**Background**

Many people who have lost a leg below the knee walk slowly, at home and for short trips outdoors. Their clinics need a simple passive prosthetic foot that fits under a standard leg adapter, looks like a foot and needs no upkeep by the wearer. This brief covers the right foot in size 26. Planned volume is 20,000 a year. It is a cheap product, and cost matters a great deal.

**Goals**

- Carry a wearer of up to 125 kg.
- Soften heel strike: the heel gives 8 to 12 mm under 1,580 N on a plate at 15 degrees.
- Let the leg roll forward: the toes bend up by at least 20 degrees at push-off and spring back.
- Look natural in an open sandal, and take a toe thong 2.5 mm thick.
- Cope with ground that slopes sideways by 5 degrees.

**Constraints**

- Length 260 mm, for a shoe with a 10 mm heel. In that shoe the adapter face is at most 95 mm above the floor.
- Mass at most 700 g without adapter and bolt.
- ISO 10328, level P6: two million cycles of 1,580 N on the heel (plate at 15 degrees) and on the forefoot (plate at 20 degrees), a proof load of 2,490 N and an ultimate load of 4,880 N.
- The adapter is flat underneath and reaches at least 32 mm ahead of its bolt. Its locating pin needs a 7.5 mm hole, 30 mm behind the bolt.
- The adapter comes with an M10 x 65 socket-head bolt (ISO 4762, head 16 mm across). The clinic fits it from below and tightens it to 30 N m. It must enter the adapter by 9 to 12 mm.
- Outdoor use, wet and dry, from -10 to 60 °C.

---

Distances run ahead of or behind the bolt axis. Heights are above the floor, with the heel raised by 10 mm.

**What one step asks**

1. **Push-off sizes the structure.** I centre the forefoot load 130 mm ahead of the bolt. On a 20 degree plate, 1,580 N splits into 1,485 N upward and 540 N backward. At the adapter face that makes 130 × 1,485 − 86 × 540 = 147 N m. Heel strike, 45 mm behind the bolt, makes only 45 × 1,526 − 76 × 409 = 38 N m. So the heel is a question of softness and the forefoot one of strength.

**No hinge at the ankle**

2. **A solid ankle with a soft heel.** A hinged ankle with rubber stops would also lower the forefoot. With stops 30 mm from its pin, push-off would load the front stop with at least 147 / 0.03 = 4.9 kN at every step. It would also add a pin, bushes and wear to a cheap foot that gets no upkeep. Here a rigid keel is bolted to the adapter, and the soft parts round it do the moving.

3. **Three foams instead of one.** The heel wedge has a modulus of 4 MPa, the casing 7 and the inner foot 9. Taken as a rough column, 58 mm high above the heel's contact and 2,250 mm² at its widest level behind the bolt, the wedge gives 1,580 × 58 / (4 × 2,250) = 10 mm. Its hollows make it softer and the casing beside it makes it stiffer, so this needs a test. The casing's foam in its place would give about 6 mm, which misses the target. Wedge foam under the ball, with less than half the stiffness, would let the keel's nose sink about twice as deep.

**Where the toes bend**

4. **The keel stops 115 mm ahead of the bolt.** That leaves 80 mm of flexible toes. Lifting their tips by 32 mm bends them by 24 degrees. The keel's nose is rounded by 4.5 mm, because the foot rolls over it.

5. **A fabric strap instead of a steel leaf.** The forefoot curves over some 40 mm, a radius of about 95 mm. A 1 mm steel leaf would see 210,000 × 0.5 / 95 = 1,100 MPa at every step, too much for two million. A 3 mm strap of rubberised canvas bends freely and takes the pull, while the inner foot supplies the spring. Both are forked round the sandal gap.

**A keel that is mostly air**

6. **PA6-GF30, injection moulded.** Wood would need machining piece by piece and swells when wet. Aluminium with the same walls weighs twice as much, and would take the foot to about 800 g. Thinner aluminium walls would save some of that, but castings still need finishing.

7. **A truss in side view.** The upper flange is 4 mm thick and the lower one, in tension, about 4.5 mm, or 4.1 mm over the washer. The lower one is about 50 mm wide from nose to bolt and is pierced there only by the bore. Slanted 2.6 mm ribs form triangles with the flanges and resist the twist of a side slope. The web is 2.2 mm in general, and swells to 4 mm beside the front post, where shear is highest.

8. **Six posts under the adapter.** A solid block here would shrink into voids. Five slots of 4.2 mm leave six posts of 3.5 mm and save about 40 g. At mid-height they carry the bolt with 15,000 / (6 × 3.5 × 44) = 16 MPa.

**Keeping the bolt tight on plastic**

9. **A heavy washer and a spring washer.** With a friction factor of 0.2, 30 N m gives 30 / (0.2 × 0.010) = 15 kN. A 40 mm washer with a 15 mm bore spreads this to 15,000 / 1,080 = 14 MPa. Push-off needs (98 × 1,485 − 86 × 540) / 32 = 3.1 kN from the bolt. Damp nylon creeps, so a conical spring washer with 0.7 mm of travel follows it. I estimate that over 80 per cent of the preload remains if the keel's stiffness halves.

10. **The bolt's length sets the washer's seat.** Keel 47 mm, washer 5 mm and flattened spring washer 2.5 mm make 54.5 mm, so a 65 mm bolt enters the adapter by 10.5 mm. With the face at 86 mm, the head ends about 11 mm above the sole.

**Heel wedge and skin**

11. **The wedge fills the space under the rising tail.** The keel's underside climbs at 30 degrees, which leaves the most foam where the heel lands. Six blind pockets soften the wedge. Its 21 mm well passes the bolt's head and keeps in the 23 mm spring washer. A rubber plug 4 mm thick closes the well at the sole, since an open one would collect dirt. The plug's top lies 6 mm below the bolt's head. The wedge closes about a line 26 mm ahead of the bolt, so heel strike lifts the plug's rear edge by some 10 × (26 + 11) / (26 + 45) = 5 mm, and the two don't meet. At the 12 mm of heel travel that the brief allows, it would be 6 mm, so the heel test must also show that they stay apart; if they touch, the plug must be thinner.

12. **One self-skinning casing.** It forms sole, instep and toes, and closes over everything but the keel's top and the bolt well. The sandal gap is 3 mm at its waist and opens at 6 degrees above and below, so that both mould halves draw.

**Making, at 20,000 a year**

- Keel: injection mould parted along the underside, with a slide for each flank and the gate at the nose. Pockets have 0.5 degree of draft, and their lips are rounded by 0.8 mm so that they don't cut the foam.
- Toe strap: cut from belting in one stroke of a steel-rule die.
- Inner foot: microcellular polyurethane at 0.55 g/cm³, moulded onto the keel's nose and strap.
- Heel wedge: polyurethane at 0.4 g/cm³, poured into a two-part mould whose lid forms pockets and nests.
- Casing: self-skinning polyurethane at 0.55 g/cm³, in a vented mould parted along the foot's widest line. The keel's front hole lets air out at the top.
- Bought: washer DIN 6340 M14 and spring washer DIN 6796 M10, both zinc flake coated, and a chloroprene rubber disc, 22 x 4 mm, as the plug. There are no cables or hoses.

**Assembly and service**

1. Degrease and prime the keel; glue the strap on its two pegs.
2. Mould the inner foot over nose and strap.
3. Lay the washer round the keel's pilot and the spring washer on it.
4. Glue on the wedge, which shuts both in.
5. Place the group in the foot mould. A peg in the rear hole sets its direction, and a pin fills the well.
6. Pour the casing, cure, trim and weigh.
7. The clinic fits the adapter, tightens the bolt and glues the plug into the well with contact adhesive. To retighten the bolt, it prises the plug out and glues in a new one. A worn foot is replaced whole.

**Check against the brief**

- Length: met, 260 mm. Adapter face: met, 86 mm against at most 95 mm, and level in a shoe with a 10 mm heel.
- Mass: to be checked by weighing, once the lower flange is thicker. Without that, the pieces add up to about 627 g, which is 5 per cent over my own aim of 595 g.
- Heel travel: to be tested; 10 mm expected.
- Toe bend: to be tested; up to 24 degrees expected. Whether the toes spring back fully is part of that test.
- Toe thong: met, with a 3 mm gap for a 2.5 mm thong.
- Natural look in a sandal: to be tested with wearers. The casing has five shaped toes with nail beds, and the big toe stands free.
- Adapter bolt: met. It enters by 10 to 10.5 mm, where 9 to 12 mm is asked.
- Adapter pin: met. The hole, 30 mm behind the bolt, is 7.5 mm wide at its foot, 17 mm down, and its draft widens it to 7.8 mm at the mouth. With 7.5 mm at the mouth it would narrow to 7.2 mm, too little for the pin. The play at the mouth lets the keel turn by only 0.3 degrees each way before the bolt is tight.
- Two million cycles for a 125 kg wearer: missed by estimate, for want of a margin, and to be tested once the flange is thicker. I estimate up to 49 MPa at points of the lower flange, where the damp plastic bears 40 to 50 MPa of pulsating tension. That leaves no margin against a break and a fall, so the lower flange must be thicker, and grow into the pockets, since growing down at the washer would draw the bolt out of the adapter. By how much has to be worked out, within the 73 g that the mass limit leaves for it.
- Proof load: to be tested.
- Ultimate load: missed by estimate, and the weakest point. The lower flange would see 49 × 4,880 / 1,580 = 151 MPa, and damp PA6-GF30 breaks at about 110 MPa, so its new thickness must suit this load too. The adapter's front edge would probably dent the plastic at 4,880 N; the test must show that the adapter still sits firmly. A plate reaching less than 32 mm ahead must not be used.
- Side slope of 5 degrees: to be tested.
- Wet use, -10 to 60 °C: to be tested, since foam stiffness changes with temperature. Damp PA6-GF30 is also weaker at 60 °C and creeps more, so the flange's new thickness and the bolt's remaining preload must be worked out for that heat. The plug keeps dirt out of the well.
- No upkeep by the wearer: to be tested. Nothing slides or needs grease. Dirt would have to be rinsed out of an open well, so a plug closes it, at the cost of one more bought part: the disc is 22 mm wide and the well at most 21.7 mm there, which leaves no gap. The well widens toward the sole, so only the glue holds the plug, and walking trials must show that it stays in.
- Cost: not costed. Pieces, moulds and labour must be priced at 20,000 a year before release.

**Open points**

The model that follows still lacks this change:

- Thicker lower flange: holds up release.

design.py (build123d, millimetres) builds the pieces and their assembly, and ends with product, the parts list, where each made piece names the folder of its shop programs.

FILE: design.py
"""SACH prosthetic foot, right, size 26: a plastic keel, a toe strap, a springy inner foot and a soft heel wedge, foamed into one body.

Every piece is drawn with the top face level and the bolt on the Z axis. The toes point to -Y; the big toe is on the +X side.
"""

import math
from bisect import bisect
from functools import cache

from build123d import *


# ---- Foot as a whole
TOP = 86  # top face above the floor, with the heel on its block
HEEL_HEIGHT = 10
HEEL_CONTACT_Y, BALL_CONTACT_Y = 45, -100  # without the block it leans back onto these two

# ---- One step. There is no hinge: wedge, foam and strap bend.
BODY_WEIGHT, STEP_LOAD = 1226, 1580  # N: a wearer of 125 kg, and the ISO 10328 P6 cyclic load on heel and forefoot
HEEL_TRAVEL = 10  # under that step load on a plate at 15 degrees: 9 under 1280 N
TOE_TRAVEL = 32  # the tips' greatest lift on a plate at 20 degrees: 28 under 1280 N, which the ball bears once the toes have bent
PUSH_OFF_Y = -130  # the middle of the pressure on that plate, just ahead of the keel's nose
HEEL_ROOT_Y = -26  # the wedge closes about this line of the keel's underside
HEEL_STRIKE, TOE_OFF = -15, 20  # the shin's lean at each end of the step
ROLL_Y, ROLL_R = -30, 420  # the arc that the loaded sole rolls on

# ---- The three foams: density as moulded in g/cm3, and modulus in MPa. Each mould's charge follows from its density.
CASING_FOAM = {"grade": "self-skinning polyurethane", "density": 0.55, "modulus": 7}
INNER_FOAM = {"grade": "microcellular polyurethane", "density": 0.55, "modulus": 9}
WEDGE_FOAM = {"grade": "resilient polyurethane", "density": 0.4, "modulus": 4}

# ---- Foot body. Each list of points is the control polygon of a smooth curve.
TOP_EDGE = [(1, 54), (-10, 51), (-26, 29), (-38, 7), (-33, -12), (-26, -31), (-13, -49), (2, -54), (17, -49), (30, -28), (40, -5), (33, 15), (25, 31), (12, 51)]
OUTLINE = [  # the widest line, seen from above
    (4, 66), (-11, 61), (-25, 47), (-34, 27), (-38, 8),  # heel, outer side
    (-39, -15), (-41, -41), (-49, -66), (-57, -92), (-55, -118), (-53, -136),  # outer border
    (-50, -149), (-49, -156), (-46, -161), (-42, -162), (-40, -160),  # little toe
    (-40, -166), (-39.5, -174), (-35.5, -179), (-31, -178.5), (-29, -176),  # fourth toe
    (-29, -182), (-27, -188), (-21.5, -190.5), (-17, -189.5), (-15, -187),  # third toe
    (-14, -191), (-12, -194), (-6, -196), (0, -193), (3, -187), (4.5, -184),  # second toe
    (6, -187), (8, -191), (11, -194), (18, -195.5), (28, -193.5), (35, -184), (35, -170), (34, -156),  # big toe
    (38, -136), (39, -116), (36, -85), (37, -45), (41, -10),  # inner border
    (40, 12), (36, 34), (30, 53), (18, 64),  # heel, inner side
]
SIDE = [  # y, height of the widest line, height of the sole
    (-205, 12, 7), (-165, 10, 1.5), (-125, 10, -0.5), (-90, 12, 0.5), (-50, 19, 7), (-10, 24, 11), (30, 25, HEEL_HEIGHT), (75, 25, HEEL_HEIGHT),
]
TOE_LEVEL, TOE_TILT = 15, 0.1  # the instep sweeps down toward this level, which rises toward the big toe
HEEL_SWEEP, INSTEP_SWEEP, CREST_BEARING = 1.0, 2.0, 8  # length of that sweep behind and ahead, in depths of the top edge
EDGE_FULLNESS, SOLE_ROUND = 0.6, 1.4  # how the rounding of upper and sole grows with their height
CREASES = [  # x, y, softness: each begins as a shallow valley and ends sharp between two tips
    [(-39, -112, 10), (-38, -132, 3), (-39, -148, 1.5), (-41, -162, 1.5)],
    [(-27, -114, 10), (-23, -136, 3), (-24, -158, 1.5), (-29, -179, 1.5)],
    [(-13, -114, 10), (-9, -136, 2.5), (-10, -163, 1.5), (-15, -189, 1.5)],
    [(3, -108, 12), (5, -130, 4), (5, -152, 2), (4.5, -186, 2)],
]
SWELLINGS = [  # x, y, half width, half length, height
    (-37, -82, 14, 16, 4), (-40, -54, 12, 14, -2),  # muscle on the outer side, and the hollow behind it
    (20, -124, 14, 18, 3), (20, -176, 12, 16, 3),  # joints of the big toe
    (-3, -155, 7, 13, 2), (-17, -151, 7, 11, 3), (-31, -146, 7, 10, 3), (-45, -138, 7, 11, 2),  # knuckles
]
ARCH = [(40, -32, 20, 32, 6)]  # the same for the sole
SWELLING_FADE = 10  # swellings die away this near the top edge
RIBS_A_SPAN, UPPER_RINGS, SOLE_RINGS, SOLE_EYE = 4, 40, 24, 5  # the loft's sections; the last lies inside the bolt well
GAP_X, GAP_ROOT_Y, GAP_WIDTH, GAP_DRAFT = 4.5, -155, 3, 6
GAP_FLANK, GAP_RAMP, GAP_SINK = 3, 11, 0.8  # upper and sole sink toward the gap over this width, and behind its root over this length
NAILS = [(19.5, -175.5, 18, 16), (-6.5, -182, 9, 11), (-21, -177.5, 9, 10.5), (-33.5, -168, 7, 8.5), (-44.5, -154, 5, 6)]  # x and y of the root, width, length
NAIL_DEPTH, NAIL_BEVEL = 0.7, 30

# ---- Adapter face: standard M10 SACH foot adapter, whose plate covers both end holes and so reaches 32 or more ahead of the bolt
BOLT_BORE = 10.5
PIN_HOLE_D, PIN_HOLE_Y = 7.5, 30  # it only clocks the keel: the top face and the bolt carry the load
VENT_D, VENT_Y = 9, -25
PIN_HOLE_DEPTH, VENT_DEPTH, VENT_FOOT_R = 17, 11, 3.5
VENT_PORT_D, VENT_PORT_Z = 4, 78.5  # a round port in each side of its boss lets the air and foam in
VENT_RECESS, CRATER_FLOOR_D, CRATER_DEPTH = 1, 3, 2.5  # the foam rises in the vent, up to the point of the mould's pin
SEAT_Z, WELL_D = 39, 21  # the adapter's bolt, ISO 4762 M10x65, comes up the well and enters the adapter by 10.5
WASHER_D, WASHER_BORE, WASHER_T = 40, 15, 5  # DIN 6340 M14: it spreads the 15 kN of a bolt tightened to 30 N m to 14 MPa
SPRING_D, SPRING_BORE, SPRING_T, SPRING_HEIGHT = 23, 10.5, 2.5, 3.2  # DIN 6796 M10: the bolt presses it nearly flat, and it makes up the plastic's creep
PLUG_Z, PLUG_T = 11, 4  # it closes the well within the casing's sole, 6 below the bolt's head, which it must not meet at heel strike
WASHER_PLAY, PILOT_HEIGHT = 0.2, 2  # a pilot round the bore centres the washer, and the washer sets the wedge

# ---- Keel: a truss from the nose to a block of close posts, which the bolt clamps between washer and adapter
PLATE = (17, -22, 25, 25, 25, 8)  # the outline on top: half width, y and radius of the front and of the rear shoulders, radius of the tips
PLATE_TAPER = 30
PLATE_Z, NECK_R = 84.5, 2  # below this level the flanks flare, with this blend
FLANKS = [(64, (22, -46, 45, 23, 25, 12)), (13, (25.5, -150, 45, 24, 25, 12))]  # z and the outline there: they widen gently, so that no pocket's lip is a thin notch
PAD_Z = 14  # the flat under the nose
WALL, TIE_EXTRA = 4, 0.6  # the flanges, and what the lower one, which is in tension, has more
WEB, SHEAR_WEB, RIB, BOSS, POCKET_R = 2.2, 3, 2.6, 2.6, 1.6  # the web is thicker between the adapter's front edge and the washer
FLOOR_R = 0.5  # round the pockets' floors under the plate, where the web bears high shear; more would make lumps of the junctions
DRAFT, PIN_DRAFT = 1, 0.5  # outside, and in holes and pockets
SLOPE, PAD_R, SEAT_BLEND_R = 30, 30, 38  # the underside rises from the pad to the washer's seat, with wide blends at both
SEAT_FRONT, SEAT_REAR, STEP_LEAN, STEP_R = -30.5, 21.4, 1, 2  # behind the seat it steps up
TAIL_Z, TAIL_T, KEEL_REAR = 47, 3.6, 54  # and rises on over the heel: its height, carried on to the bolt, and its floor's thickness, taken upright
NOSE_Y, NOSE_Z, NOSE_R = -115, 26, 4.5
INSTEP_MID, LANDING_Y, LANDING_R = (-72, 45.5), -30.5, 8  # the instep's flange runs unbroken to the plate, and lands under the adapter
PROW_Y, PROW_LEAN, PROW_R = -44, 5, 6  # the plate's tip stands on that flange
PROW_POCKET, PROW_POCKET_RS = [(-41, 82.5), (-42.8, 68), (-32, 82.5)], [3.8, 1.3, 1.5]  # its corners and their radii
KEEL_EDGE_R, LIP_R = 1.5, 0.8  # round instep, nose, pad, slope and the pockets' lips, so that they don't cut the foam
END_RIB = ((-88.5, 37), (-73, 13))  # the inner foot ends on this rib
RIBS = [  # y and z of both ends: with the flanges they make triangles, which bear the twist of a step on a side slope
    ((-105.5, 30), (-102, 13)), ((-99, 13), (-92, 36)), END_RIB, ((-70, 14), (-70, 49)),
    ((-68, 47), (-52, 25)), ((-48.5, 26), (-52.5, 63)), ((-48, 64), (-35, 34)), ((-27, 38), (-35, 78)), ((PIN_HOLE_Y, 62), (PIN_HOLE_Y, TOP)),
]
NOSE_HOLE, TRUSS_FRONT, POCKETS_REAR = (-108, 20.5, 5.4), -104, 43.5  # y, z and diameter of the foremost pocket, and where the others end
SLOTS, SLOT_WIDTH, POST, SEAT_T = 5, 4.2, 3.5, 4.1  # the block: the outer posts stand on the washer's rim
CROWN, CROWN_Z, CROWN_R = 4, 62, 170  # on both sides of the front post the web bears the most shear: it swells to this thickness, and stays thin at the flanges
LOZENGE = 14.4  # across the slanted flats of the bolt's boss: a round one would leave slits against the posts
KEY_HOLES = [(-56.5, 45, 5), (-88, 24, 4)]  # y, z, diameter: the foam of both sides joins here
PEG_YS, PEG_D, PEG_HEIGHT, PEG_CHAMFER = [-88, -108], 4.6, 2.5, 0.5  # they set the strap and take its pull, and end inside it

# ---- Heel wedge
WEDGE_CENTRE = (0, -10)
WEDGE_ROWS = [(15, 19, 61), (22, 26, 68), (80, 18.5, 54)]  # z, half width, half length: its top lies wholly on the flats of the keel's underside
WEDGE_POCKETS = [(6.2, 30.5, 22), (12, -31, 20), (12, -44, 20)]  # x on each side, y, height of the floor
WEDGE_POCKET_D, WEDGE_POCKET_R, WEDGE_DRAFT = 7, 3, 1.5

# ---- Inner foot
INNER_ROWS = [  # y, outer x, inner x, bottom, top, x of the crest, fullness of the outer and inner shoulder (0.55 is an ellipse)
    (-42, -35, 33, 13, 91, 1, 0.47, 0.55),
    (-63, -41, 32, 9, 67, 0, 0.35, 0.55),
    (-84, -50, 32, 5, 49, 0, 0.3, 0.8),
    (-105, -51, 34, 4, 37, 4, 0.3, 0.75),
    (-126, -50, 34, 5, 27, 7, 0.35, 0.85),
    (-147, -45, 31, 7, 19, 4, 0.55, 0.9),
    (-168, -26, 29, 8.5, 14, 4, 0.7, 0.9),
]
INNER_TOP, INNER_SOLE_FULLNESS = 22.8, 0.8  # its top is level ahead of the keel's nose
INNER_SINK = 3.4  # beside the keel it follows the instep, this much lower, so that its mould shuts on that flange
INNER_END_Z, INNER_END_LEAN = 16, 15  # under this level its end leans forward
FORK_WIDTH, FORK_Y = 12, -133  # clears the sandal gap

# ---- Toe strap
STRAP_T, STRAP_HALF, STRAP_REAR, STRAP_FRONT, STRAP_R = 3, 22.5, -82, -150, 4
STRAP_HOLE_D, STRAP_COVER = 5, 3
GLUE_BEAD = (3.5, 2)  # length and height: the strap's glue fills the nip under the round nose, which is too thin for foam
STRAP_GRIPS, GRIP_D, GRIP_DRAFT = [(-13.5, -144), (18, -144)], 5, 10  # pins of the mould pinch each tine here; the casing fills their holes

STRAP_Z = PAD_Z - STRAP_T
WASHER_Z = SEAT_Z - WASHER_T
SPRING_Z = WASHER_Z - SPRING_HEIGHT
INSTEP = [(NOSE_Y, NOSE_Z), INSTEP_MID, (LANDING_Y, TOP)]
END_RIB_Y = (END_RIB[0][0] + END_RIB[1][0]) / 2
BLOCK = SLOTS * (SLOT_WIDTH + POST) + POST
BOSS_TIP = LOZENGE / math.sqrt(2)
FAR = 300
UP = (Align.CENTER, Align.CENTER, Align.MIN)
DOWN = (Align.CENTER, Align.CENTER, Align.MAX)


def tan(degrees):
    return math.tan(math.radians(degrees))


def tail_z(y):
    return TAIL_Z + y * tan(SLOPE)


def slope_y(z):
    return SEAT_FRONT - (SEAT_Z - z) / tan(SLOPE)


def step_y():
    return SEAT_REAR + (tail_z(SEAT_REAR) - SEAT_Z) * tan(STEP_LEAN)


def curve(points, steps, closed=False):
    """Points along the cubic B-spline that has these control points."""
    beyond = lambda a, b: tuple(2 * u - v for u, v in zip(a, b))
    row = [points[-1], *points, *points[:2]] if closed else [beyond(*points[:2]), *points, beyond(points[-1], points[-2])]
    weights = [((1 - t) ** 3, 3 * t**3 - 6 * t * t + 4, 3 * (t + t * t - t**3) + 1, t**3) for t in (k / steps for k in range(steps))]
    out = [tuple(sum(w * v for w, v in zip(four, column)) / 6 for column in zip(*row[i : i + 4])) for i in range(len(row) - 3) for four in weights]
    return out if closed else [*out, points[-1]]


def look_up(rows, key):
    """The rest of the row that a sorted table has at this first value."""
    i = min(max(bisect(rows, (key,)), 1), len(rows) - 1)
    a, b = rows[i - 1], rows[i]
    return [u + (v - u) * (key - a[0]) / (b[0] - a[0]) for u, v in zip(a[1:], b[1:])]


def polar(x, y):
    """Bearing from straight ahead toward the big toe, and distance from the bolt."""
    return math.atan2(x, -y), math.hypot(x, y)


def plan(bearing, r):
    return r * math.sin(bearing), -r * math.cos(bearing)


SIDE_CURVE = curve(SIDE, 40)
TOP_CURVE = sorted(polar(*p) for p in curve(TOP_EDGE, 60, closed=True))
RIM = [(*p, 0) for p in curve(OUTLINE, 2 * RIBS_A_SPAN, closed=True)]
BORDERS = [(a, b, math.dist(a[:2], b[:2])) for line in (RIM + RIM[:1], *(curve(c, 5) for c in CREASES)) for a, b in zip(line, line[1:])]


def depth(x, y):
    """How far a spot lies inside the outline and from the creases, blended so that it has no ridges."""
    nearness, spot = 0, (x, y, 0)
    for a, b, length in BORDERS:
        p, q = math.dist(a, spot), math.dist(b, spot)
        nearness += length * (p + q) / (p * q * (p * q + (a[0] - x) * (b[0] - x) + (a[1] - y) * (b[1] - y) + a[2] * b[2]))
    return math.sqrt(2 / nearness)


def rounding(part):
    """From 0, upright at the widest line, to 1 where the rounding has run out."""
    return math.sqrt(1 - max(1 - part, 0) ** 3)


def swell(rows, x, y):
    return sum(high * math.exp(-(((x - cx) / wide) ** 2) - ((y - cy) / long) ** 2) for cx, cy, wide, long, high in rows)


def beside_gap(x, y):
    """The share of its height that upper or sole keeps near the sandal gap."""
    return 1 - GAP_SINK * math.exp(-(((x - GAP_X) / GAP_FLANK) ** 2) - (max(y - GAP_ROOT_Y, 0) / GAP_RAMP) ** 2)


@cache
def top_edge(bearing):
    """The top edge's distance from the bolt, and its depth inside the outline."""
    (r,) = look_up(TOP_CURVE, bearing)
    return r, depth(*plan(bearing, r))


def upper_z(bearing, r):
    """The upper sweeps down from the top edge, and is rounded off toward the outline and the creases."""
    (x, y), (start, inside) = plan(bearing, r), top_edge(bearing)
    rim, level = look_up(SIDE_CURVE, y)[0], TOE_LEVEL + TOE_TILT * x
    sweep = inside * (HEEL_SWEEP + (INSTEP_SWEEP - HEEL_SWEEP) * math.cos((bearing - math.radians(CREST_BEARING)) / 2) ** 8)
    crown = level + (TOP - level) * math.exp((start - r) / sweep) + swell(SWELLINGS, x, y) * (1 - math.exp((start - r) / SWELLING_FADE))
    return rim + (crown - rim) * beside_gap(x, y) * rounding(depth(x, y) / (inside * ((crown - rim) / (TOP - rim)) ** EDGE_FULLNESS))


def sole_z(bearing, r):
    x, y = plan(bearing, r)
    rim, sole = look_up(SIDE_CURVE, y)
    return rim - (rim - sole - swell(ARCH, x, y)) * beside_gap(x, y) * rounding(depth(x, y) / (SOLE_ROUND * (rim - sole)))


def skin():
    """One loft through rings: from the top edge over the widest line to the middle of the sole."""
    ribs = [polar(*p) for p in curve(OUTLINE, RIBS_A_SPAN, closed=True)]
    rings = [[(*plan(b, top_edge(b)[0]), TOP) for b, _ in ribs]]
    for k in range(UPPER_RINGS - 1, 0, -1):
        spots = [(b, r + (top_edge(b)[0] - r) * (k / UPPER_RINGS) ** 2) for b, r in ribs]
        rings.append([(*plan(*s), upper_z(*s)) for s in spots])
    rings.append([(x, y, look_up(SIDE_CURVE, y)[0]) for x, y in (plan(*rib) for rib in ribs)])
    for k in range(1, SOLE_RINGS):
        spots = [(b, r + (SOLE_EYE - r) * (k / SOLE_RINGS) ** 2) for b, r in ribs]
        rings.append([(*plan(*s), sole_z(*s)) for s in spots])
    rings.append([(*plan(b, SOLE_EYE), sole_z(0, 0)) for b, _ in ribs])
    return Solid.make_loft([Wire(Edge.make_spline(ring, periodic=True, parameters=list(range(len(ribs) + 1)))) for ring in rings])


def sandal_gap():
    """Narrowest at the widest line, where the mould parts."""
    waist, reach, length = look_up(SIDE_CURVE, GAP_ROOT_Y)[0], 20, 50
    with BuildPart() as gap:
        for rise in (-reach, 0, reach):
            with BuildSketch(Plane.XY.offset(waist + rise)), Locations((GAP_X, GAP_ROOT_Y - length / 2)):
                SlotCenterToCenter(length, GAP_WIDTH + 2 * abs(rise) * tan(GAP_DRAFT), rotation=90)
        loft(ruled=True)
    return gap.part


def nail_bed(x, y, width, length):
    """A bevelled hollow whose floor, the nail, is arched like its toe and runs out at the tip."""
    on_toe = lambda across, along: Vector(x + across, y - along, upper_z(*polar(x + across, y - along)))
    root, tip = on_toe(0, 0) - (0, 0, NAIL_DEPTH), on_toe(0, length)
    left, middle, right = (on_toe(side * width / 2, length / 2) for side in (-1, 0, 1))
    radius, reach = Edge.make_three_point_arc(left, middle, right).radius, 4
    seat = Plane(root, x_dir=root - tip, z_dir=(right - left).cross(root - tip))
    with BuildPart() as bed:
        for rise in (-reach, reach / 2):
            with BuildSketch(Plane.XY.offset(rise)), Locations((-length, 0)):
                SlotOverall(2 * (length + rise * tan(NAIL_BEVEL)), width + 2 * (rise + reach / 3) * tan(NAIL_BEVEL))
        loft(ruled=True)
        with BuildSketch(Plane.YZ), Locations((0, -radius)):
            Circle(radius)
        extrude(amount=3 * length, both=True, mode=Mode.SUBTRACT)
    return seat * bed.part


@cache
def foot_form():
    """The foot's outside, as the mould gives it."""
    with BuildPart() as foot:
        add(skin())
        add([sandal_gap(), *(nail_bed(*nail) for nail in NAILS)], mode=Mode.SUBTRACT)
    return foot.part


def bolt_well():
    with BuildPart() as well:
        with Locations((0, 0, SPRING_Z)):
            Cone(WELL_D / 2 + SPRING_Z * tan(DRAFT), WELL_D / 2, SPRING_Z, align=DOWN)
    return well.part


def peg(d, height):
    with BuildPart() as pin:
        Cone(d / 2 - height * tan(DRAFT), d / 2, height, align=DOWN)
        chamfer(pin.edges().group_by(Axis.Z)[0], PEG_CHAMFER)
    return pin.part


def keel_outline(half, front, front_r, rear, rear_r, tip_r):
    """The keel seen from above: parallel flanks, and tapered ends with round tips."""
    point = half / tan(PLATE_TAPER)
    with BuildSketch() as outline:
        Polygon((0, rear + point), (-half, rear), (-half, front), (0, front - point), (half, front), (half, rear), align=None)
        fillet([v for v in outline.vertices() if abs(v.X) < 1], tip_r)
        for y, radius in ((front, front_r), (rear, rear_r)):
            fillet([v for v in outline.vertices() if abs(v.Y - y) < 1], radius)
    return outline.sketch


def corner(sketch, y, z):
    return sketch.vertices().sort_by_distance((y, z, 0))[0]


def keel_beam():
    """What bears the load, seen from the side: plate, tail, step, seat, slope, pad, round nose and instep."""
    with BuildSketch() as beam:
        with BuildLine():
            tail = [(KEEL_REAR, TOP), (KEEL_REAR, tail_z(KEEL_REAR)), (step_y(), tail_z(step_y()))]
            Polyline((LANDING_Y, TOP), *tail, (SEAT_REAR, SEAT_Z), (SEAT_FRONT, SEAT_Z), (slope_y(PAD_Z), PAD_Z), (NOSE_Y, PAD_Z), (NOSE_Y, NOSE_Z))
            ThreePointArc(*INSTEP)
        make_face()
        fillet(corner(beam, LANDING_Y, TOP), LANDING_R)
        fillet(corner(beam, SEAT_FRONT, SEAT_Z), SEAT_BLEND_R)
        fillet(corner(beam, slope_y(PAD_Z), PAD_Z), PAD_R)
        fillet(beam.vertices().group_by(Axis.X)[0], NOSE_R)
    return beam.sketch


def keel_profile():
    """The same with the prow, and with the step rounded."""
    foot = INSTEP_MID[1]
    with BuildSketch() as profile:
        add(keel_beam())
        Polygon((PROW_Y, TOP), (PROW_Y - (TOP - foot) * tan(PROW_LEAN), foot), (0, foot), (0, TOP), align=None)
        fillet(corner(profile, *PROW_POCKET[1]), PROW_R)
        fillet([corner(profile, SEAT_REAR, z) for z in (SEAT_Z, tail_z(SEAT_REAR))], STEP_R)
    return profile.sketch


@cache
def keel_blank():
    drafted = (PLATE[0] + (TOP - PLATE_Z) * tan(DRAFT), *PLATE[1:])
    with BuildPart() as blank:
        for rows in ([(TOP, PLATE), (PLATE_Z, drafted)], [(PLATE_Z, drafted), *FLANKS]):
            for z, outline in rows:
                with BuildSketch(Plane.XY.offset(z)):
                    add(keel_outline(*outline))
            loft()
        fillet(blank.edges().filter_by_position(Axis.Z, PLATE_Z - 0.01, PLATE_Z + 0.01).filter_by(Plane.XY), NECK_R)
        with BuildSketch(Plane.YZ):
            add(keel_profile())
        extrude(amount=FAR, both=True, mode=Mode.INTERSECT)
        instep = blank.faces().filter_by(GeomType.CYLINDER).sort_by(SortBy.AREA)[-1]
        fillet(instep.edges().filter_by(GeomType.LINE, reverse=True), KEEL_EDGE_R)
        with Locations([(0, y, PAD_Z) for y in PEG_YS]):
            add(peg(PEG_D, PEG_HEIGHT))
        with Locations((0, 0, SEAT_Z)):
            add(peg(WASHER_BORE - 2 * WASHER_PLAY, PILOT_HEIGHT))
    return blank.part


def pocket_outlines():
    """The pockets seen from the side: triangles between flanges and ribs, slots between the posts, and one each in nose and prow."""
    with BuildSketch() as inside:
        add(keel_beam())
        offset(amount=-WALL)
    with BuildSketch() as outlines:
        add(inside.sketch)
        add(Pos(0, TIE_EXTRA) * inside.sketch, mode=Mode.INTERSECT)
        with Locations((TRUSS_FRONT, 0)):
            Rectangle(-TRUSS_FRONT, TOP, align=(Align.MIN, Align.MIN), mode=Mode.INTERSECT)
        Polygon((0, TOP - WALL), (0, tail_z(0) + TAIL_T), (POCKETS_REAR, tail_z(POCKETS_REAR) + TAIL_T), (POCKETS_REAR, TOP - WALL), align=None)
        Rectangle(BLOCK, FAR, mode=Mode.SUBTRACT)
        for ends in RIBS:
            SlotArc(Edge.make_line(*ends), RIB, mode=Mode.SUBTRACT)
        offset(amount=-POCKET_R)
        offset(amount=POCKET_R)
        Polygon(*PROW_POCKET, align=None)
        for spot, radius in zip(PROW_POCKET, PROW_POCKET_RS):
            fillet(corner(outlines, *spot), radius)
        low, high = SEAT_Z + SEAT_T, TOP - WALL
        with Locations((0, (low + high) / 2)), GridLocations(SLOT_WIDTH + POST, 0, SLOTS, 1):
            RectangleRounded(SLOT_WIDTH, high - low, POCKET_R)
        with Locations(NOSE_HOLE[:2]):
            Circle(NOSE_HOLE[2] / 2)
    return outlines.sketch


def vent_hole(wall=0):
    """The front hole, with a round foot; with a wall, its boss."""
    with BuildPart() as hole:
        with Locations((0, VENT_Y, TOP)):
            Cone(VENT_D / 2 + wall - VENT_DEPTH * tan(PIN_DRAFT), VENT_D / 2 + wall, VENT_DEPTH + wall, align=DOWN)
        fillet(hole.edges().group_by(Axis.Z)[0], VENT_FOOT_R + wall)
    return hole.part


def pocket(outline):
    """One pocket of the inner flank, drafted from its mouth down to the web, its crown or the bolt's boss."""
    mouth, middle = Plane.YZ.offset(FLANKS[-1][1][0] + 1), outline.center()
    web = SHEAR_WEB if PROW_Y < middle.X < -BLOCK / 2 and middle.Y < PROW_POCKET[1][1] else WEB
    crowned, on_boss = SEAT_FRONT < middle.X < -BOSS_TIP, abs(middle.X) < BOSS_TIP
    with BuildPart() as core:
        extrude(mouth * outline, amount=mouth.origin.X - (0 if crowned or on_boss else web / 2), dir=(-1, 0, 0))
        draft(core.faces().filter_by(Axis.X, reverse=True), mouth, -PIN_DRAFT)
        if crowned:
            with BuildSketch(Plane.XZ), Locations((CROWN / 2 - CROWN_R, CROWN_Z)):
                Circle(CROWN_R)
            extrude(amount=FAR, mode=Mode.SUBTRACT)
    return core.part


@cache
def keel_pockets():
    """The pockets of the inner flank, with half of each key hole. They leave flanges, web, ribs, posts and a boss round each hole."""
    with BuildPart() as pockets:
        add([pocket(outline) for outline in pocket_outlines().faces()])
        with BuildSketch():
            Rectangle(LOZENGE, LOZENGE, rotation=45)
            Rectangle(BOLT_BORE + 2 * BOSS, FAR, mode=Mode.INTERSECT)
        extrude(amount=TOP, mode=Mode.SUBTRACT)
        fillet([e for p in pockets.solids() if p.center().Y > PROW_Y for e in p.edges() if e.bounding_box().max.X < BOLT_BORE], FLOOR_R)
        with Locations((0, PIN_HOLE_Y)):
            Cylinder(PIN_HOLE_D / 2 + WEB, TOP, align=UP, mode=Mode.SUBTRACT)
        add(vent_hole(BOSS), mode=Mode.SUBTRACT)
        with BuildSketch(Plane.YZ):
            for y, z, d in (*KEY_HOLES, (VENT_Y, VENT_PORT_Z, VENT_PORT_D)):
                with Locations((y, z)):
                    Circle(d / 2)
        extrude(amount=VENT_D)
    return pockets.part


def pin_hole():
    with BuildPart() as hole:
        with Locations((0, PIN_HOLE_Y, TOP)):
            Cone(PIN_HOLE_D / 2, PIN_HOLE_D / 2 + PIN_HOLE_DEPTH * tan(PIN_DRAFT), PIN_HOLE_DEPTH, align=DOWN)  # the pin needs the full width at the foot too
    return hole.part


def bolt_bore():
    with BuildPart() as bore:
        with Locations((0, 0, TOP)):
            Cone(BOLT_BORE / 2 + (TOP - WASHER_Z) * tan(PIN_DRAFT), BOLT_BORE / 2, TOP - WASHER_Z, align=DOWN)
    return bore.part


def pocketed(pockets):
    """The keel's blank with these pockets in both flanks."""
    with BuildPart() as keel:
        add(keel_blank())
        add([side for pocket in pockets for side in (pocket, pocket.mirror(Plane.YZ))], mode=Mode.SUBTRACT)
        fillet(keel.edges(Select.NEW), LIP_R)
    return keel.part


def make_keel():
    with BuildPart() as keel:
        add(pocketed(keel_pockets().solids()))
        add([pin_hole(), vent_hole(), bolt_bore()], mode=Mode.SUBTRACT)
    return keel.part


@cache
def wedge_blank():
    widest = WEDGE_ROWS[1][0]
    with BuildPart() as wedge:
        for z, half_width, half_length in WEDGE_ROWS:
            with BuildSketch(Plane.XY.offset(z)), Locations(WEDGE_CENTRE):
                Ellipse(half_width, half_length)
        loft(ruled=True)
        with BuildSketch(Plane.YZ):
            Polygon((slope_y(widest), widest), (slope_y(widest) + widest, 0), (TOP, 0), (TOP, tail_z(TOP)), (KEEL_REAR, tail_z(KEEL_REAR)), (0, TOP - WALL), align=None)
            add(keel_profile(), mode=Mode.SUBTRACT)
        extrude(amount=FAR, both=True, mode=Mode.INTERSECT)
    return wedge.part


def washer_nests():
    """The wedge's steps for both washers. The well is narrower than either, so they stay in."""
    top = SEAT_Z + STEP_R
    with BuildPart() as nests:
        for d, floor in ((WASHER_D, WASHER_Z), (SPRING_D, SPRING_Z)):
            with Locations((0, 0, floor)):
                Cone(d / 2 + WASHER_PLAY, d / 2 + WASHER_PLAY + (top - floor) * tan(WEDGE_DRAFT), top - floor, align=UP)
    return nests.part


def wedge_pockets():
    with BuildPart() as pockets:
        for x, y, floor in WEDGE_POCKETS:
            with Locations((x, y, floor), (-x, y, floor)):
                Cone(WEDGE_POCKET_D / 2, WEDGE_POCKET_D / 2 + (TOP - floor) * tan(WEDGE_DRAFT), TOP - floor, align=UP)
        fillet([e for e in pockets.edges().filter_by(GeomType.CIRCLE) if e.center().Z < TOP - 1], WEDGE_POCKET_R)
    return pockets.part


def make_heel_wedge():
    with BuildPart() as wedge:
        add(wedge_blank())
        for hollow in (wedge_pockets(), washer_nests(), bolt_well()):
            add(hollow, mode=Mode.SUBTRACT)
    return wedge.part


def strap_corners():
    """x, y and radius of each corner of the forked strap."""
    left, right, root = GAP_X - FORK_WIDTH / 2 - STRAP_COVER, GAP_X + FORK_WIDTH / 2 + STRAP_COVER, FORK_Y + 2 * STRAP_COVER
    corners = [(STRAP_HALF, STRAP_REAR), (-STRAP_HALF, STRAP_REAR), (-STRAP_HALF, STRAP_FRONT), (left, STRAP_FRONT), (left, root), (right, root), (right, STRAP_FRONT), (STRAP_HALF, STRAP_FRONT)]
    return [(x, y, STRAP_R) for x, y in corners]


def strap_blank():
    with BuildPart() as strap:
        with BuildSketch() as outline:
            Polygon(*[(x, y) for x, y, _ in strap_corners()], align=None)
            fillet(outline.vertices(), STRAP_R)
        extrude(amount=STRAP_T)
    return strap.part


def make_toe_strap():
    with BuildPart() as strap:
        add(strap_blank())
        with Locations([(0, y, STRAP_T) for y in PEG_YS]):
            Hole(STRAP_HOLE_D / 2)
    return strap.part


def make_bolt_washer():
    with BuildPart() as washer:
        Cylinder(WASHER_D / 2, WASHER_T, align=UP)
        Hole(WASHER_BORE / 2)
    return washer.part


def make_spring_washer():
    """A shallow cone, drawn free: its rim bears on the bolt washer, and the bolt's head on the edge of its bore."""
    dish = SPRING_HEIGHT - SPRING_T
    with BuildPart() as washer:
        with BuildSketch(Plane.XZ):
            Polygon((SPRING_BORE / 2, 0), (SPRING_D / 2, dish), (SPRING_D / 2, SPRING_HEIGHT), (SPRING_BORE / 2, SPRING_T), align=None)
        revolve(axis=Axis.Z)
    return washer.part


def make_well_plug():
    """A rubber disc, drawn as it sits, squeezed to the well's taper."""
    with BuildPart() as plug:
        add(bolt_well())
        with Locations((0, 0, PLUG_Z)):
            Cylinder(WELL_D, PLUG_T, align=UP, mode=Mode.INTERSECT)
    return plug.part


def inner_section(y, outer, inner, bottom, top, crest, outer_fullness, inner_fullness):
    """Four quarters that meet at the crest and at the widest line."""
    mid = look_up(SIDE_CURVE, y)[0]
    quarter = lambda x, z, full: [(x, y, mid), (x, y, mid + full * (z - mid)), (crest + full * (x - crest), y, z), (crest, y, z)]
    quarters = [quarter(outer, top, outer_fullness), quarter(inner, top, inner_fullness)[::-1], quarter(inner, bottom, INNER_SOLE_FULLNESS), quarter(outer, bottom, INNER_SOLE_FULLNESS)[::-1]]
    return Wire([Edge.make_bezier(*q) for q in quarters])


def strap_grips():
    """The mould's pins, which hold each tine of the strap from above and below."""
    reach = STRAP_Z
    wide = GRIP_D / 2 + reach * tan(GRIP_DRAFT)
    with BuildPart() as pins:
        with Locations([(x, y, PAD_Z) for x, y in STRAP_GRIPS]):
            Cone(GRIP_D / 2, wide, reach, align=UP)
        with Locations([(x, y, STRAP_Z) for x, y in STRAP_GRIPS]):
            Cone(wide, GRIP_D / 2, reach, align=DOWN)
    return pins.part


@cache
def inner_form():
    """The inner foot's outside: the forefoot less its casing, from the keel's end rib to the toes."""
    rib = [(z, y) for y, z in END_RIB[::-1]]
    end = [(*look_up(rib, z), z) for z in (TOP, INNER_END_Z)]
    instep = Edge.make_three_point_arc(*INSTEP)
    with BuildPart() as inner:
        add(Solid.make_loft([inner_section(*row) for row in INNER_ROWS]))
        with BuildSketch(Plane.YZ):
            Polygon(*end, (end[1][0] - INNER_END_Z * tan(INNER_END_LEAN), 0), (NOSE_Y, 0), (NOSE_Y, TOP), align=None)
            with Locations(instep.arc_center):
                Circle(instep.radius + INNER_SINK, mode=Mode.SUBTRACT)
            with Locations((NOSE_Y + NOSE_R, 0)):
                Rectangle(FAR, INNER_TOP, align=(Align.MAX, Align.MIN))
        extrude(amount=FAR, both=True, mode=Mode.INTERSECT)
        with BuildSketch(), Locations((GAP_X, FORK_Y - FAR / 2)):
            SlotOverall(FAR, FORK_WIDTH, rotation=90)
        extrude(amount=TOP, mode=Mode.SUBTRACT)
        add(strap_grips(), mode=Mode.SUBTRACT)
    return inner.part


@cache
def first_insert():
    """Keel, strap and the bead of glue between them, as the inner foot meets them."""
    with BuildPart() as insert:
        add(pocketed(p for p in keel_pockets().solids() if p.center().Y < END_RIB_Y))
        with Locations((0, 0, STRAP_Z)):
            add(strap_blank())
        with Locations((0, NOSE_Y + NOSE_R, PAD_Z)):
            Box(2 * STRAP_HALF, *GLUE_BEAD, align=(Align.CENTER, Align.MAX, Align.MIN))
    return insert.part


def make_inner_foot():
    with BuildPart() as inner:
        add(inner_form())
        add(first_insert(), mode=Mode.SUBTRACT)
    return inner.part


@cache
def second_insert():
    """Inner foot, keel and wedge, as the foot body meets them."""
    with BuildPart() as insert:
        add(pocketed(p for p in keel_pockets().solids() if p.center().Y > END_RIB_Y))
        add(vent_hole(), mode=Mode.SUBTRACT)
        add([inner_form(), wedge_blank()])
    return insert.part


def vent_pin():
    """The mould's pin in the vent: it leaves the mouth clear, and a crater in the foam that rises to it."""
    neck = VENT_D / 2 - VENT_RECESS * tan(PIN_DRAFT)
    with BuildPart() as pin:
        with Locations((0, VENT_Y, TOP)):
            Cone(neck, VENT_D / 2, VENT_RECESS, align=DOWN)
        with Locations((0, VENT_Y, TOP - VENT_RECESS)):
            Cone(CRATER_FLOOR_D / 2, neck, CRATER_DEPTH, align=DOWN)
    return pin.part


def make_foot_body():
    with BuildPart() as body:
        add(foot_form())
        add([bolt_well(), vent_pin()], mode=Mode.SUBTRACT)
        add(second_insert(), mode=Mode.SUBTRACT)
    return body.part


if __name__ == "__main__":
    heel_z, ball_z = sole_z(*polar(0, HEEL_CONTACT_Y)), sole_z(*polar(0, BALL_CONTACT_Y))
    lean = math.degrees(math.atan2(heel_z - ball_z, HEEL_CONTACT_Y - BALL_CONTACT_Y))
    stance = Pos(0, BALL_CONTACT_Y, 0) * Rot(-lean, 0, 0) * Pos(0, -BALL_CONTACT_Y, -ball_z)
    assembly = Compound(children=[
        stance * make_keel(),  # Keel-1
        stance * make_foot_body(),  # Foot body-1
        stance * make_inner_foot(),  # Inner foot-1
        stance * make_heel_wedge(),  # Heel wedge-1
        stance * Pos(0, 0, STRAP_Z) * make_toe_strap(),  # Toe strap-1
        stance * Pos(0, 0, WASHER_Z) * make_bolt_washer(),  # Bolt washer-1
        stance * Pos(0, 0, SPRING_Z) * make_spring_washer(),  # Spring washer-1
        stance * make_well_plug(),  # Well plug-1
    ])
    placed = lambda *point: list((stance * Pos(*point)).position)
    below, ahead = list(-Plane(stance).z_dir), list(-Plane(stance).y_dir)
    ground = lambda shin: [0, math.sin(math.radians(shin + lean)), math.cos(math.radians(shin + lean))]
    toe_y = NOSE_Y - 1
    toe_range = round(math.degrees(math.asin(TOE_TRAVEL / (toe_y - min(y for _, y in OUTLINE)))))
    heel_range = round(math.degrees(math.asin(HEEL_TRAVEL / (HEEL_CONTACT_Y - HEEL_ROOT_Y))), 1)
    toes = {"box": [[-FAR, -FAR, -TOP], [FAR, toe_y, TOP]], "at": placed(0, toe_y, PAD_Z + NOSE_R), "axis": [-1, 0, 0], "range": [0, toe_range]}
    forefoot = lambda angle: {"toes": angle, "inner toes": angle, "strap": angle}
    strike, push_off = round(HEEL_STRIKE + lean), round(TOE_OFF + lean)
    product = {
        "name": "SACH prosthetic foot, right, size 26",
        "yearly": 20000,
        "pieces": {
            "Keel": {"folder": "keel", "material": "PA6-GF30", "finish": "#e4e7de plastic"},
            "Foot body": {"folder": "foot_body", "material": "foam", "finish": "#dfbf98 plastic", **CASING_FOAM},
            "Inner foot": {"folder": "inner_foot", "material": "foam", "finish": "#c8975a plastic", **INNER_FOAM},
            "Heel wedge": {"folder": "heel_wedge", "material": "foam", "finish": "#efe3b8 plastic", **WEDGE_FOAM},
            "Toe strap": {"folder": "toe_strap", "material": "fabric", "finish": "#6b6256 fabric"},  # rubberised canvas belting
            "Bolt washer": {"bought": "heavy washer DIN 6340 M14, 40 x 5, tempered steel, zinc flake", "material": "steel C45", "grams": 42, "finish": "zinc steel"},
            "Spring washer": {"bought": "conical spring washer DIN 6796 M10, 23 x 2.5, zinc flake", "material": "spring steel", "grams": 6.5, "finish": "zinc steel"},
            "Well plug": {"bought": "chloroprene rubber disc, 22 x 4", "material": "rubber", "grams": 2, "finish": "#6b6256 plastic"},
        },
        "joins": [
            ["Toe strap-1", "Keel-1", "glue"], ["Inner foot-1", "Keel-1", "overmould"], ["Inner foot-1", "Toe strap-1", "overmould"], ["Heel wedge-1", "Keel-1", "glue"],
            ["Foot body-1", "Keel-1", "overmould"], ["Foot body-1", "Inner foot-1", "overmould"], ["Foot body-1", "Heel wedge-1", "overmould"],
            ["Well plug-1", "Foot body-1", "glue"],
        ],
        "limbs": [  # the forefoot curves over some 40 mm rather than about one line, and the sole also gives a little sideways
            {"name": "toes", "of": "Foot body-1", **toes},
            {"name": "inner toes", "of": "Inner foot-1", **toes},
            {"name": "strap", "of": "Toe strap-1", **toes, "after": {"toes": toe_range, "inner toes": toe_range}},
            {"name": "heel", "of": "Heel wedge-1", "box": [[-FAR, HEEL_ROOT_Y, 0], [FAR, FAR, TOP]], "at": placed(0, HEEL_ROOT_Y, SEAT_Z), "axis": [1, 0, 0], "range": [0, heel_range]},  # wedge and casing are squeezed against the keel; nothing turns
        ],
        "bends": [["inner toes", "toes"], ["toes", "strap"]],  # the layers of the forefoot are bonded: each bends the others
        "rocks": {"axis": [1, 0, 0], "centre": [0, ROLL_Y, ROLL_R], "range": [strike, push_off]},
        "order": [
            {"put": ["Keel-1"]},
            {"put": ["Toe strap-1"], "from": below, "travel": 20},
            {"put": ["Inner foot-1"], "from": ahead, "travel": 200},
            {"put": ["Bolt washer-1"], "from": below, "travel": 60},
            {"put": ["Spring washer-1"], "from": below, "travel": 60},
            {"put": ["Heel wedge-1"], "from": below, "travel": 80},
            {"put": ["Foot body-1"], "in_place": "poured"},  # second shot
            {"put": ["Well plug-1"], "from": below, "travel": 40},  # by the clinic, once the adapter's bolt is tight
        ],
        "show": [
            {"move": {"rock": strike, "heel": heel_range}, "seconds": 1.3},
            {"move": {"rock": 0, "heel": 0}, "seconds": 1.3},
            {"move": {"rock": push_off, **forefoot(toe_range)}, "seconds": 2},
            {"move": {"rock": 0, **forefoot(0)}, "seconds": 1.4},
        ],
        "stands": False,
        "mounted": ["Keel-1"],
        "part_of": "prosthetic leg",
        "carries": [{"on": ["Foot body-1"], "newtons": BODY_WEIGHT, "way": [0, 0, 1]}],
        "spec": {
            "grams": 595,
            "use": "outdoor",
            "celsius": [-10, 60],
            "size": [None, 260, None],
            "loads": [
                {"on": "Foot body-1", "newtons": STEP_LOAD, "way": ground(HEEL_STRIKE), "at": placed(0, HEEL_CONTACT_Y, heel_z)},
                {"on": "Foot body-1", "newtons": STEP_LOAD, "way": ground(TOE_OFF), "at": placed(0, PUSH_OFF_Y, sole_z(*polar(0, PUSH_OFF_Y)))},
            ],
        },
    }
